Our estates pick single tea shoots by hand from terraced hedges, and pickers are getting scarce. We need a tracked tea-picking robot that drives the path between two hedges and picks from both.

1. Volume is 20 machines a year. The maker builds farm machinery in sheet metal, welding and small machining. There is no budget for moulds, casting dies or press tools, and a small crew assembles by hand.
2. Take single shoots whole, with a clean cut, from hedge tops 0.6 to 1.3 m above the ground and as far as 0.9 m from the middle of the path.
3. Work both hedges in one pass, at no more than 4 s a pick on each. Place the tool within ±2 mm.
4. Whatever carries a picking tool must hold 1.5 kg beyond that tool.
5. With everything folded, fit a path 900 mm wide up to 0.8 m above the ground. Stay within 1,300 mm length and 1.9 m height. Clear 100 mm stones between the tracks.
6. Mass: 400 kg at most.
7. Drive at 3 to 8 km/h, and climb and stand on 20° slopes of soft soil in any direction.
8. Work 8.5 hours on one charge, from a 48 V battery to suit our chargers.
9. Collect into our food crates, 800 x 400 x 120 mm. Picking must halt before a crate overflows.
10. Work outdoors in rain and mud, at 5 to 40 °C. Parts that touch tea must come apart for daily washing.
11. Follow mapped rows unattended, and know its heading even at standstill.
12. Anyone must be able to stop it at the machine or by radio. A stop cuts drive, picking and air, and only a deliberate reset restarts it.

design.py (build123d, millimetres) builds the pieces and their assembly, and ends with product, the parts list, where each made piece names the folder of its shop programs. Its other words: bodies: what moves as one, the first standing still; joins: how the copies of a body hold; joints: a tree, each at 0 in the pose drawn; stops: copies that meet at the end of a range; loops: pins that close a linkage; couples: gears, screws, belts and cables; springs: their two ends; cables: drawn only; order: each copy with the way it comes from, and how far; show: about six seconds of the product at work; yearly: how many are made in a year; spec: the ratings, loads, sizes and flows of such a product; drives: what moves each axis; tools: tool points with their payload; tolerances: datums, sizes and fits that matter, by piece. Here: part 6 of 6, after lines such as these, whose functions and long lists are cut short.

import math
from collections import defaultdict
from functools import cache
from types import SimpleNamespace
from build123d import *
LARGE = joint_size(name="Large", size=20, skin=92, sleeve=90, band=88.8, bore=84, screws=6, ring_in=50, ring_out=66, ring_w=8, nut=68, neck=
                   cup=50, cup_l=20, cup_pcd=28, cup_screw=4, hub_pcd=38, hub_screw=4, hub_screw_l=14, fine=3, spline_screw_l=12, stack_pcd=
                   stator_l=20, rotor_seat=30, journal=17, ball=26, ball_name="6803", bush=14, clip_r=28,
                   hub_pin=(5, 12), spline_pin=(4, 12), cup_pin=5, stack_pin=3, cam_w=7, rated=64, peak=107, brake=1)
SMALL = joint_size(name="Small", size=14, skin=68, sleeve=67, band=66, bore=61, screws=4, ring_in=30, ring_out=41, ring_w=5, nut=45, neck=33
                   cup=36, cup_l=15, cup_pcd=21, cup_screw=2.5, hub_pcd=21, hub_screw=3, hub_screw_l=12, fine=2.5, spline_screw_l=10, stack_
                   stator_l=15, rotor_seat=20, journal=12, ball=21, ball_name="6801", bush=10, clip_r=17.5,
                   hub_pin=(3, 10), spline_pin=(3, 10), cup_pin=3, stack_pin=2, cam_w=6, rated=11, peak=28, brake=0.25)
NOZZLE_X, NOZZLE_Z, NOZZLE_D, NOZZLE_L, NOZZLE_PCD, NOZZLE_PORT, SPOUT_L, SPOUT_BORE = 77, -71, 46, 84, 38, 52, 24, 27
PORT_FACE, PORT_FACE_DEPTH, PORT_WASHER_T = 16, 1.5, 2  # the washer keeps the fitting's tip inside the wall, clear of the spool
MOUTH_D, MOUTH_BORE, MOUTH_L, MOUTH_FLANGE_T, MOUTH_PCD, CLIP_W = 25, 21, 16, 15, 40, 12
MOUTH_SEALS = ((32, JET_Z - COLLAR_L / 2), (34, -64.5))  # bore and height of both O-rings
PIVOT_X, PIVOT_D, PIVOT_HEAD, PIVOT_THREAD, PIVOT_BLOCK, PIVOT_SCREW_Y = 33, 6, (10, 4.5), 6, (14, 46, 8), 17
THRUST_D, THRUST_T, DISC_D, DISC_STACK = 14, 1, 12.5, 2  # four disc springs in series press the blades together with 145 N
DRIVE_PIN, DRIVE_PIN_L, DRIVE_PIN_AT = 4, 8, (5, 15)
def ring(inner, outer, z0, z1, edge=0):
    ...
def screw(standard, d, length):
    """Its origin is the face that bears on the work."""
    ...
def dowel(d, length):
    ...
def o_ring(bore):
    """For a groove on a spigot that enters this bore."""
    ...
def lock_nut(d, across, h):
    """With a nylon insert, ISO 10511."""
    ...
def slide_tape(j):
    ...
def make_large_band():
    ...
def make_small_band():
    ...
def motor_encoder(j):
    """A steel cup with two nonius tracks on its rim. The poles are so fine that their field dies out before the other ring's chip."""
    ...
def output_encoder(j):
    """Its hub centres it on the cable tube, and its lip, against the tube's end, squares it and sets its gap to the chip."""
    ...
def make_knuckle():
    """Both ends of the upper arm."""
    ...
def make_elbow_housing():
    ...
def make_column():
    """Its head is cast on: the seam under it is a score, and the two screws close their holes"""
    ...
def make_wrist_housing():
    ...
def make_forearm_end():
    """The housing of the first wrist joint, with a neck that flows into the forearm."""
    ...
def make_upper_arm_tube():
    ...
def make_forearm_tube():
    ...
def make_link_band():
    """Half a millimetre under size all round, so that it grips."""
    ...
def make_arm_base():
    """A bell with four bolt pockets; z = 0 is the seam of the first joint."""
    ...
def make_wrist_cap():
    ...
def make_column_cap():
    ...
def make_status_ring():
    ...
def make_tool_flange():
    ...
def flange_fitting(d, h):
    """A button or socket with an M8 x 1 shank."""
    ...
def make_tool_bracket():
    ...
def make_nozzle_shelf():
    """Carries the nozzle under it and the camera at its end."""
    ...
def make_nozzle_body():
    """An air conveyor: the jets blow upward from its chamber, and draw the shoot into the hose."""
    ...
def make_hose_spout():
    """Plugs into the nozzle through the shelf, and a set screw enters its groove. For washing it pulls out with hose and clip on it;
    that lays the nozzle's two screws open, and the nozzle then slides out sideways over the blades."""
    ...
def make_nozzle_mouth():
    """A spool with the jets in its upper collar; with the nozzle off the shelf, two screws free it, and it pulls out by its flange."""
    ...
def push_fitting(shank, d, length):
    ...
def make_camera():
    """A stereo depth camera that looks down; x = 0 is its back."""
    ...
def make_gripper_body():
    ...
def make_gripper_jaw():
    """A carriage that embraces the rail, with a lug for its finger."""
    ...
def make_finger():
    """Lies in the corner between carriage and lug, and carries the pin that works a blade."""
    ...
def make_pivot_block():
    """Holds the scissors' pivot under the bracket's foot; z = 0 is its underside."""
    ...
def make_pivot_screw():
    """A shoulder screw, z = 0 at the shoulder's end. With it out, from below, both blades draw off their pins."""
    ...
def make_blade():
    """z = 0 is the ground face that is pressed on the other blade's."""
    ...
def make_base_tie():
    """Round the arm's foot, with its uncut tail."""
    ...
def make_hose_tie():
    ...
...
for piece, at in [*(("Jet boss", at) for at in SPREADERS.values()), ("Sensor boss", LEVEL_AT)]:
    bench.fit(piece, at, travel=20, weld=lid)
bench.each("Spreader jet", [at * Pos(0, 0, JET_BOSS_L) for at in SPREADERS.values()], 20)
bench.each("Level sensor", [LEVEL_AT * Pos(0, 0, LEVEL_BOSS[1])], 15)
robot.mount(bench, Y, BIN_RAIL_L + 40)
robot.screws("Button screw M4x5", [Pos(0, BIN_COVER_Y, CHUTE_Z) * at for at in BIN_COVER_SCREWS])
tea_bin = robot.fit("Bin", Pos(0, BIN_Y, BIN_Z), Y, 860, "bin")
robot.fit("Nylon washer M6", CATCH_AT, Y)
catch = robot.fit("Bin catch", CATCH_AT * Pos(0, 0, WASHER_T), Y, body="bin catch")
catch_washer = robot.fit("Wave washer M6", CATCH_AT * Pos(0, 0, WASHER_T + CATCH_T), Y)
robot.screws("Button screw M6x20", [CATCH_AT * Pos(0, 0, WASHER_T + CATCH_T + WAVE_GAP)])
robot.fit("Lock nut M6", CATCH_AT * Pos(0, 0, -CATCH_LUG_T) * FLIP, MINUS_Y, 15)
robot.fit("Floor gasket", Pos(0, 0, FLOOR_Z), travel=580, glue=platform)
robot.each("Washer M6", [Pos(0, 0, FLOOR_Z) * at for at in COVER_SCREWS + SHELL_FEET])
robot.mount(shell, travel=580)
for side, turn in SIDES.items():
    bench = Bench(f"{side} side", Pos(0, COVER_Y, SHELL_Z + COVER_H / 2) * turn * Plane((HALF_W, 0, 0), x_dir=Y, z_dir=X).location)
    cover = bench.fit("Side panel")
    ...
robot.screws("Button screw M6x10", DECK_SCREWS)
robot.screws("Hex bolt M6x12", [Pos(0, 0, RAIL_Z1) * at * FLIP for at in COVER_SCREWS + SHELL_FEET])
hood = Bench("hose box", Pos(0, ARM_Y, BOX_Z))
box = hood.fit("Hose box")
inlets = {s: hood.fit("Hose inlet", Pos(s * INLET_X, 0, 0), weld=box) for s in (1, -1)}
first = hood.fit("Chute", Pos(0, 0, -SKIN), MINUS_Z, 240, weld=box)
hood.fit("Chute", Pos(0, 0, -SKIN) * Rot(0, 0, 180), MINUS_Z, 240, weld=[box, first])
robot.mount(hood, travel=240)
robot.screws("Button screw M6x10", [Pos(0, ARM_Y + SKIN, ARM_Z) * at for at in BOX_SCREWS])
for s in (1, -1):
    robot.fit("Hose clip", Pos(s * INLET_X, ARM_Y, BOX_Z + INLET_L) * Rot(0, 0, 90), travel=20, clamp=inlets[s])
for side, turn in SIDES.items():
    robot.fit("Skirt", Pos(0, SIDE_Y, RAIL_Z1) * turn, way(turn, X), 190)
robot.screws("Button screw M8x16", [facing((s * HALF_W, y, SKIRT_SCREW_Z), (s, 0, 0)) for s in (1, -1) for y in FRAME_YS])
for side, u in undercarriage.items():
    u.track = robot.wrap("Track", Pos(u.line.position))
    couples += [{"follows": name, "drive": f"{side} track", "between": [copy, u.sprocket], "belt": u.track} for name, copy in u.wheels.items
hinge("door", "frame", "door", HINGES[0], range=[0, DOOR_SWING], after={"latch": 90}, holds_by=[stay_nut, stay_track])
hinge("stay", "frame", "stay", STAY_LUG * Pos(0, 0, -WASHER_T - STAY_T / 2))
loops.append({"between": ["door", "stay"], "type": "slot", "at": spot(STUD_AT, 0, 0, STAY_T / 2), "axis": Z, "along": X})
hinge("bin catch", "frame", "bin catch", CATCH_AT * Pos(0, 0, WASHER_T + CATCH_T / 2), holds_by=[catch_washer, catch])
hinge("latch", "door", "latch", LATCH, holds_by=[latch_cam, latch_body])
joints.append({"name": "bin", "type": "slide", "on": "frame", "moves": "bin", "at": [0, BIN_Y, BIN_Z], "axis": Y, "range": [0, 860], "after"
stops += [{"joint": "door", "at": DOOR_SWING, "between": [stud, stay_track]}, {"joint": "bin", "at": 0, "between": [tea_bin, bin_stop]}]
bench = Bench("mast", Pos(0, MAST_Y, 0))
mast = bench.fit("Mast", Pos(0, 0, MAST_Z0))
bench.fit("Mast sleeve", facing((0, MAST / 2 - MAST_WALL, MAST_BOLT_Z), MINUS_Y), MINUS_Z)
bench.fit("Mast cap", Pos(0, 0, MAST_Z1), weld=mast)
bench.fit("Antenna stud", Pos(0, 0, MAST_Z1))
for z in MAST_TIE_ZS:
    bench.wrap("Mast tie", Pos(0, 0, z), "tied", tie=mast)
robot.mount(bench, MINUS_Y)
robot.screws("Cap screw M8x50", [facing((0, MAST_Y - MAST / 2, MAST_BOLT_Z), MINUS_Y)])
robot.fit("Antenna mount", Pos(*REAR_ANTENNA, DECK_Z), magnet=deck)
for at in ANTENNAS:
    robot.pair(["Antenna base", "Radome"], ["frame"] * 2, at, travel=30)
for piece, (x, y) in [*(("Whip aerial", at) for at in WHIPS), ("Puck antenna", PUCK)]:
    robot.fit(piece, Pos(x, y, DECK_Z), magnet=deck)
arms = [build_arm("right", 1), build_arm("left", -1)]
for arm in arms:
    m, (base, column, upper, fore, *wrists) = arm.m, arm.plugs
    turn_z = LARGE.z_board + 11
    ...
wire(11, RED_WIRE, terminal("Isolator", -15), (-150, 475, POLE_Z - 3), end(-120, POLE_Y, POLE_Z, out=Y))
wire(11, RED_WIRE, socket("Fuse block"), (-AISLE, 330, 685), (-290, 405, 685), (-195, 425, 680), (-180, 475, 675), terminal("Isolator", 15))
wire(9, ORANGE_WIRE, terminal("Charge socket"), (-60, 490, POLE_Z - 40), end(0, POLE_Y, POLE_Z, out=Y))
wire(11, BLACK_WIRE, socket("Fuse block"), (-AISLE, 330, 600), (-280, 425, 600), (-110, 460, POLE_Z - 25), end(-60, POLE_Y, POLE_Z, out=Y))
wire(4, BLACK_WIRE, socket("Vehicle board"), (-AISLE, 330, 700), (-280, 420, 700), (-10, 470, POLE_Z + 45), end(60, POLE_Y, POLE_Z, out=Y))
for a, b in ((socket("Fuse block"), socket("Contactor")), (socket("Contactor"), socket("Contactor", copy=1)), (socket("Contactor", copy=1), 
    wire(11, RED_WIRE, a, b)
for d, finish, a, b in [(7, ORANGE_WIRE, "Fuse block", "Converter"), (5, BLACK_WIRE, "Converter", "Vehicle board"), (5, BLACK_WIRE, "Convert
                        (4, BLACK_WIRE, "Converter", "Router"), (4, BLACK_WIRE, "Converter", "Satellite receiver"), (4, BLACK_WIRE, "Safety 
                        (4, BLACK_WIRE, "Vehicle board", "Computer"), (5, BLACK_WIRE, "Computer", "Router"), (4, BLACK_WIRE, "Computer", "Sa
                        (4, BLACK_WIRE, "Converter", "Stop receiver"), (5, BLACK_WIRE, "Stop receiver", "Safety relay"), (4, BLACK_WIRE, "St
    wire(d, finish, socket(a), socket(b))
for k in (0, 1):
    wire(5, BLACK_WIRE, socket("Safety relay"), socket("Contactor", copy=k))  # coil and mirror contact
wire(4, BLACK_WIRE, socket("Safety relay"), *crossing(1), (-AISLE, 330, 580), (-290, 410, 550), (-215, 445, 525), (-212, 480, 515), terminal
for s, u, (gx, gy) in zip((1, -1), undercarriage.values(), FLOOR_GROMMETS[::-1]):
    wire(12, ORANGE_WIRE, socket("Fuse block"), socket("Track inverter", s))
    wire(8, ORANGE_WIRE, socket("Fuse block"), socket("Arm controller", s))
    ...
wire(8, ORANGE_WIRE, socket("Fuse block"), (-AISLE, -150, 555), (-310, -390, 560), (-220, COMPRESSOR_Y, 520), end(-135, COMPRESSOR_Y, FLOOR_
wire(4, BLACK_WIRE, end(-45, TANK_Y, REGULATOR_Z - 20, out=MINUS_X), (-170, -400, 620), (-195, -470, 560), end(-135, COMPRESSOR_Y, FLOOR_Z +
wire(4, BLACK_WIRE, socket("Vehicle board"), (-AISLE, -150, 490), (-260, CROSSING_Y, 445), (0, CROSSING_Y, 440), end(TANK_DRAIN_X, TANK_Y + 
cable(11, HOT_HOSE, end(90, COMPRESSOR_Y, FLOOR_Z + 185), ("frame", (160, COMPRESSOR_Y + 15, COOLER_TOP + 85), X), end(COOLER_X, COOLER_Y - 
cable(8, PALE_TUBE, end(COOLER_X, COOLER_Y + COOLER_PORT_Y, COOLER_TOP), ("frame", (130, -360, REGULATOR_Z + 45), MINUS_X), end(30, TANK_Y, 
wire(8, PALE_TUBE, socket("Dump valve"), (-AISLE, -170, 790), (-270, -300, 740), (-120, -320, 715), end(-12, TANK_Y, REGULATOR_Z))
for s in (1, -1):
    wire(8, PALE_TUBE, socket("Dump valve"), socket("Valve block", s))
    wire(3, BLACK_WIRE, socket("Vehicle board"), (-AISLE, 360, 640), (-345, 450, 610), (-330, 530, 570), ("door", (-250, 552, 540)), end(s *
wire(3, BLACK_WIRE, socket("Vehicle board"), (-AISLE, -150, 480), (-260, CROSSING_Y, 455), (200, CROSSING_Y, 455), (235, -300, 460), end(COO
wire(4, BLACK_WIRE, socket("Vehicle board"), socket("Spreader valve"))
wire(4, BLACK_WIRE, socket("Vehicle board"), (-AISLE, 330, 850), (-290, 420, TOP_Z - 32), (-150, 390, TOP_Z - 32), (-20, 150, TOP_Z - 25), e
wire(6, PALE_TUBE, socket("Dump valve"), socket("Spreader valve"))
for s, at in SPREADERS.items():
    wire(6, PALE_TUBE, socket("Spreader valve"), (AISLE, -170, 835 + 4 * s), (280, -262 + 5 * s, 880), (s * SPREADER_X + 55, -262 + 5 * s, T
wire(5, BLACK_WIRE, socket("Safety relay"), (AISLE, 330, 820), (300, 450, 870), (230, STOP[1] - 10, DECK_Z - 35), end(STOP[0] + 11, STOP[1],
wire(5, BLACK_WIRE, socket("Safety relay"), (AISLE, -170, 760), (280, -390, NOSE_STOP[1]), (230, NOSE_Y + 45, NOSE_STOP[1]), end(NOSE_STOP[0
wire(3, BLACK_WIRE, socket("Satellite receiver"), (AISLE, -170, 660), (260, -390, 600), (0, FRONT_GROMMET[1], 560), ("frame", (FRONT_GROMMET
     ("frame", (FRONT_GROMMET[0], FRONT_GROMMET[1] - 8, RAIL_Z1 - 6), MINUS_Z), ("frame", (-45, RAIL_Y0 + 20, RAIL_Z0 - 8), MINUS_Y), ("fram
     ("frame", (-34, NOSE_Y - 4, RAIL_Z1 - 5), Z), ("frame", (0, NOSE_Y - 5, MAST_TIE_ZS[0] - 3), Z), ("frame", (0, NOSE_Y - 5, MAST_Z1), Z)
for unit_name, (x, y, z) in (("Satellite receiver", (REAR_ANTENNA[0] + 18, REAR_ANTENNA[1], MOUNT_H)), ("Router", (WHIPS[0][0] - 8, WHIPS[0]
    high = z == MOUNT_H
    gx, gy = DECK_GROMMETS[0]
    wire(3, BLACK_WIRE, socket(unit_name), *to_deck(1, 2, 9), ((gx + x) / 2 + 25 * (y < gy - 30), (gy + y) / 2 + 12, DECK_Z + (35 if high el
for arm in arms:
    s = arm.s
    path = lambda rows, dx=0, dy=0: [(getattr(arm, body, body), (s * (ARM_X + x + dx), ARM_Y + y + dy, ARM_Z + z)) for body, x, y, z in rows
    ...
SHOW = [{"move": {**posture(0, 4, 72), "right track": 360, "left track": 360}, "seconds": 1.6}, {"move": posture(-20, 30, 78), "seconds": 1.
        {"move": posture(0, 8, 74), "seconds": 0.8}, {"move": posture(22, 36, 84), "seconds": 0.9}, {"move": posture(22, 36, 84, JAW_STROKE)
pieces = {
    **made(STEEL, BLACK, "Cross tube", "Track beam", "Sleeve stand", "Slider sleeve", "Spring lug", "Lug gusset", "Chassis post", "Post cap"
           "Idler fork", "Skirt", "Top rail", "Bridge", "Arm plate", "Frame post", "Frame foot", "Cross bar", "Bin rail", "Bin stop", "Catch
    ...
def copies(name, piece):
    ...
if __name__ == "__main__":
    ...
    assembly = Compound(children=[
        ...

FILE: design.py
        *copies("Small motor encoder", motor_encoder(SMALL)),  # Small motor encoder
        *copies("Small output encoder", output_encoder(SMALL)),  # Small output encoder
        *copies("Arm base", make_arm_base()),  # Arm base
        *copies("Countersunk screw M3x8", screw("ISO10642", 3, 8)),  # Countersunk screw M3x8
        *copies("Column", make_column()),  # Column
        *copies("Set screw M2.5x4", screw("ISO4026", 2.5, 4)),  # Set screw M2.5x4
        *copies("Column cap", make_column_cap()),  # Column cap
        *copies("Large cap seal", o_ring(LARGE.bore)),  # Large cap seal
        *copies("Status ring", make_status_ring()),  # Status ring
        *copies("Large slide tape", slide_tape(LARGE)),  # Large slide tape
        *copies("Large band", make_large_band()),  # Large band
        *copies("Upper arm tube", make_upper_arm_tube()),  # Upper arm tube
        *copies("Knuckle", make_knuckle()),  # Knuckle
        *copies("Countersunk screw M3x6", screw("ISO10642", 3, 6)),  # Countersunk screw M3x6
        *copies("Link band", make_link_band()),  # Link band
        *copies("Forearm tube", make_forearm_tube()),  # Forearm tube
        *copies("Elbow housing", make_elbow_housing()),  # Elbow housing
        *copies("Forearm end", make_forearm_end()),  # Forearm end
        *copies("Wrist housing", make_wrist_housing()),  # Wrist housing
        *copies("Wrist cap", make_wrist_cap()),  # Wrist cap
        *copies("Small cap seal", o_ring(SMALL.bore)),  # Small cap seal
        *copies("Tool flange", make_tool_flange()),  # Tool flange
        *copies("Dowel 6x10", dowel(6, 10)),  # Dowel 6x10
        *copies("Teach button", flange_fitting(8, 3)),  # Teach button
        *copies("Tool socket", flange_fitting(9, 9)),  # Tool socket
        *copies("Gripper body", make_gripper_body()),  # Gripper body
        *copies("Gripper jaw", make_gripper_jaw()),  # Gripper jaw
        *copies("Cutter fitting", push_fitting(5, 9, 14)),  # Cutter fitting
        *copies("Finger", make_finger()),  # Finger
        *copies("Dowel 4x8", dowel(DRIVE_PIN, DRIVE_PIN_L)),  # Dowel 4x8
        *copies("Button screw M3x12", screw("ISO7380", 3, 12)),  # Button screw M3x12
        *copies("Pivot block", make_pivot_block()),  # Pivot block
        *copies("Blade", make_blade()),  # Blade
        *copies("Thrust washer", ring(PIVOT_D + 0.1, THRUST_D, 0, THRUST_T)),  # Thrust washer
        *copies("Pivot spring", ring(PIVOT_D + 0.2, DISC_D, 0, DISC_STACK)),  # Pivot spring
        *copies("Pivot screw", make_pivot_screw()),  # Pivot screw
        *copies("Nozzle mouth", make_nozzle_mouth()),  # Nozzle mouth
        *copies("Upper mouth seal", o_ring(MOUTH_SEALS[0][0])),  # Upper mouth seal
        *copies("Lower mouth seal", o_ring(MOUTH_SEALS[1][0])),  # Lower mouth seal
        *copies("Nozzle body", make_nozzle_body()),  # Nozzle body
        *copies("Button screw M3x20", screw("ISO7380", 3, 20)),  # Button screw M3x20
        *copies("Sealing washer", ring(10.2, 15, 0, PORT_WASHER_T)),  # Sealing washer
        *copies("Air fitting", push_fitting(10, 15, 18)),  # Air fitting
        *copies("Nozzle shelf", make_nozzle_shelf()),  # Nozzle shelf
        *copies("Camera", make_camera()),  # Camera
        *copies("Countersunk screw M4x10", screw("ISO10642", 4, 10)),  # Countersunk screw M4x10
        *copies("Tool bracket", make_tool_bracket()),  # Tool bracket
        *copies("Button screw M4x16", screw("ISO7380", 4, 16)),  # Button screw M4x16
        *copies("Lock nut M4", lock_nut(4, 7, 5)),  # Lock nut M4
        *copies("Cap screw M5x12", screw("ISO4762", 5, 12)),  # Cap screw M5x12
        *copies("Hose spout", make_hose_spout()),  # Hose spout
        *copies("Set screw M4x8", screw("ISO4026", 4, 8)),  # Set screw M4x8
        *copies("Cap screw M3x8", screw("ISO4762", 3, 8)),  # Cap screw M3x8
        *copies("Cap screw M6x12", screw("ISO4762", 6, 12)),  # Cap screw M6x12
        *copies("Small slide tape", slide_tape(SMALL)),  # Small slide tape
        *copies("Small band", make_small_band()),  # Small band
        *copies("Base tie", make_base_tie()),  # Base tie
        *copies("Hose tie", make_hose_tie()),  # Hose tie
        *copies("Lead strap", make_lead_strap()),  # Lead strap
    ])

product = {
    "name": "Tracked tea-picking robot",
    "yearly": 20,
    "pieces": pieces, "bodies": dict(bodies), "joins": joins, "joints": joints, "stops": stops, "loops": loops, "couples": couples, "springs": springs, "drives": drives, "tools": tools,
    "tolerances": {"together": [[j.name + " spline carrier", j.name + " output hub"] for j in (LARGE, SMALL)]},
    "cables": cables,
    "order": robot.steps,
    "show": SHOW,
    "spec": {"grams": 400000, "size": [None, 1300, None], "volts": 48, "watts": 1130, "run_hours": 8.5,
             "flows": [{"of": "air", "bar": 0.01, "bore": MOUTH_BORE - 1, "in": spot(arm.flange, NOZZLE_X, 0, NOZZLE_Z - NOZZLE_L - MOUTH_L + 2), "out": spot(arm.flange, NOZZLE_X, 0, NOZZLE_Z + SPOUT_L - 2)} for arm in arms]},
}
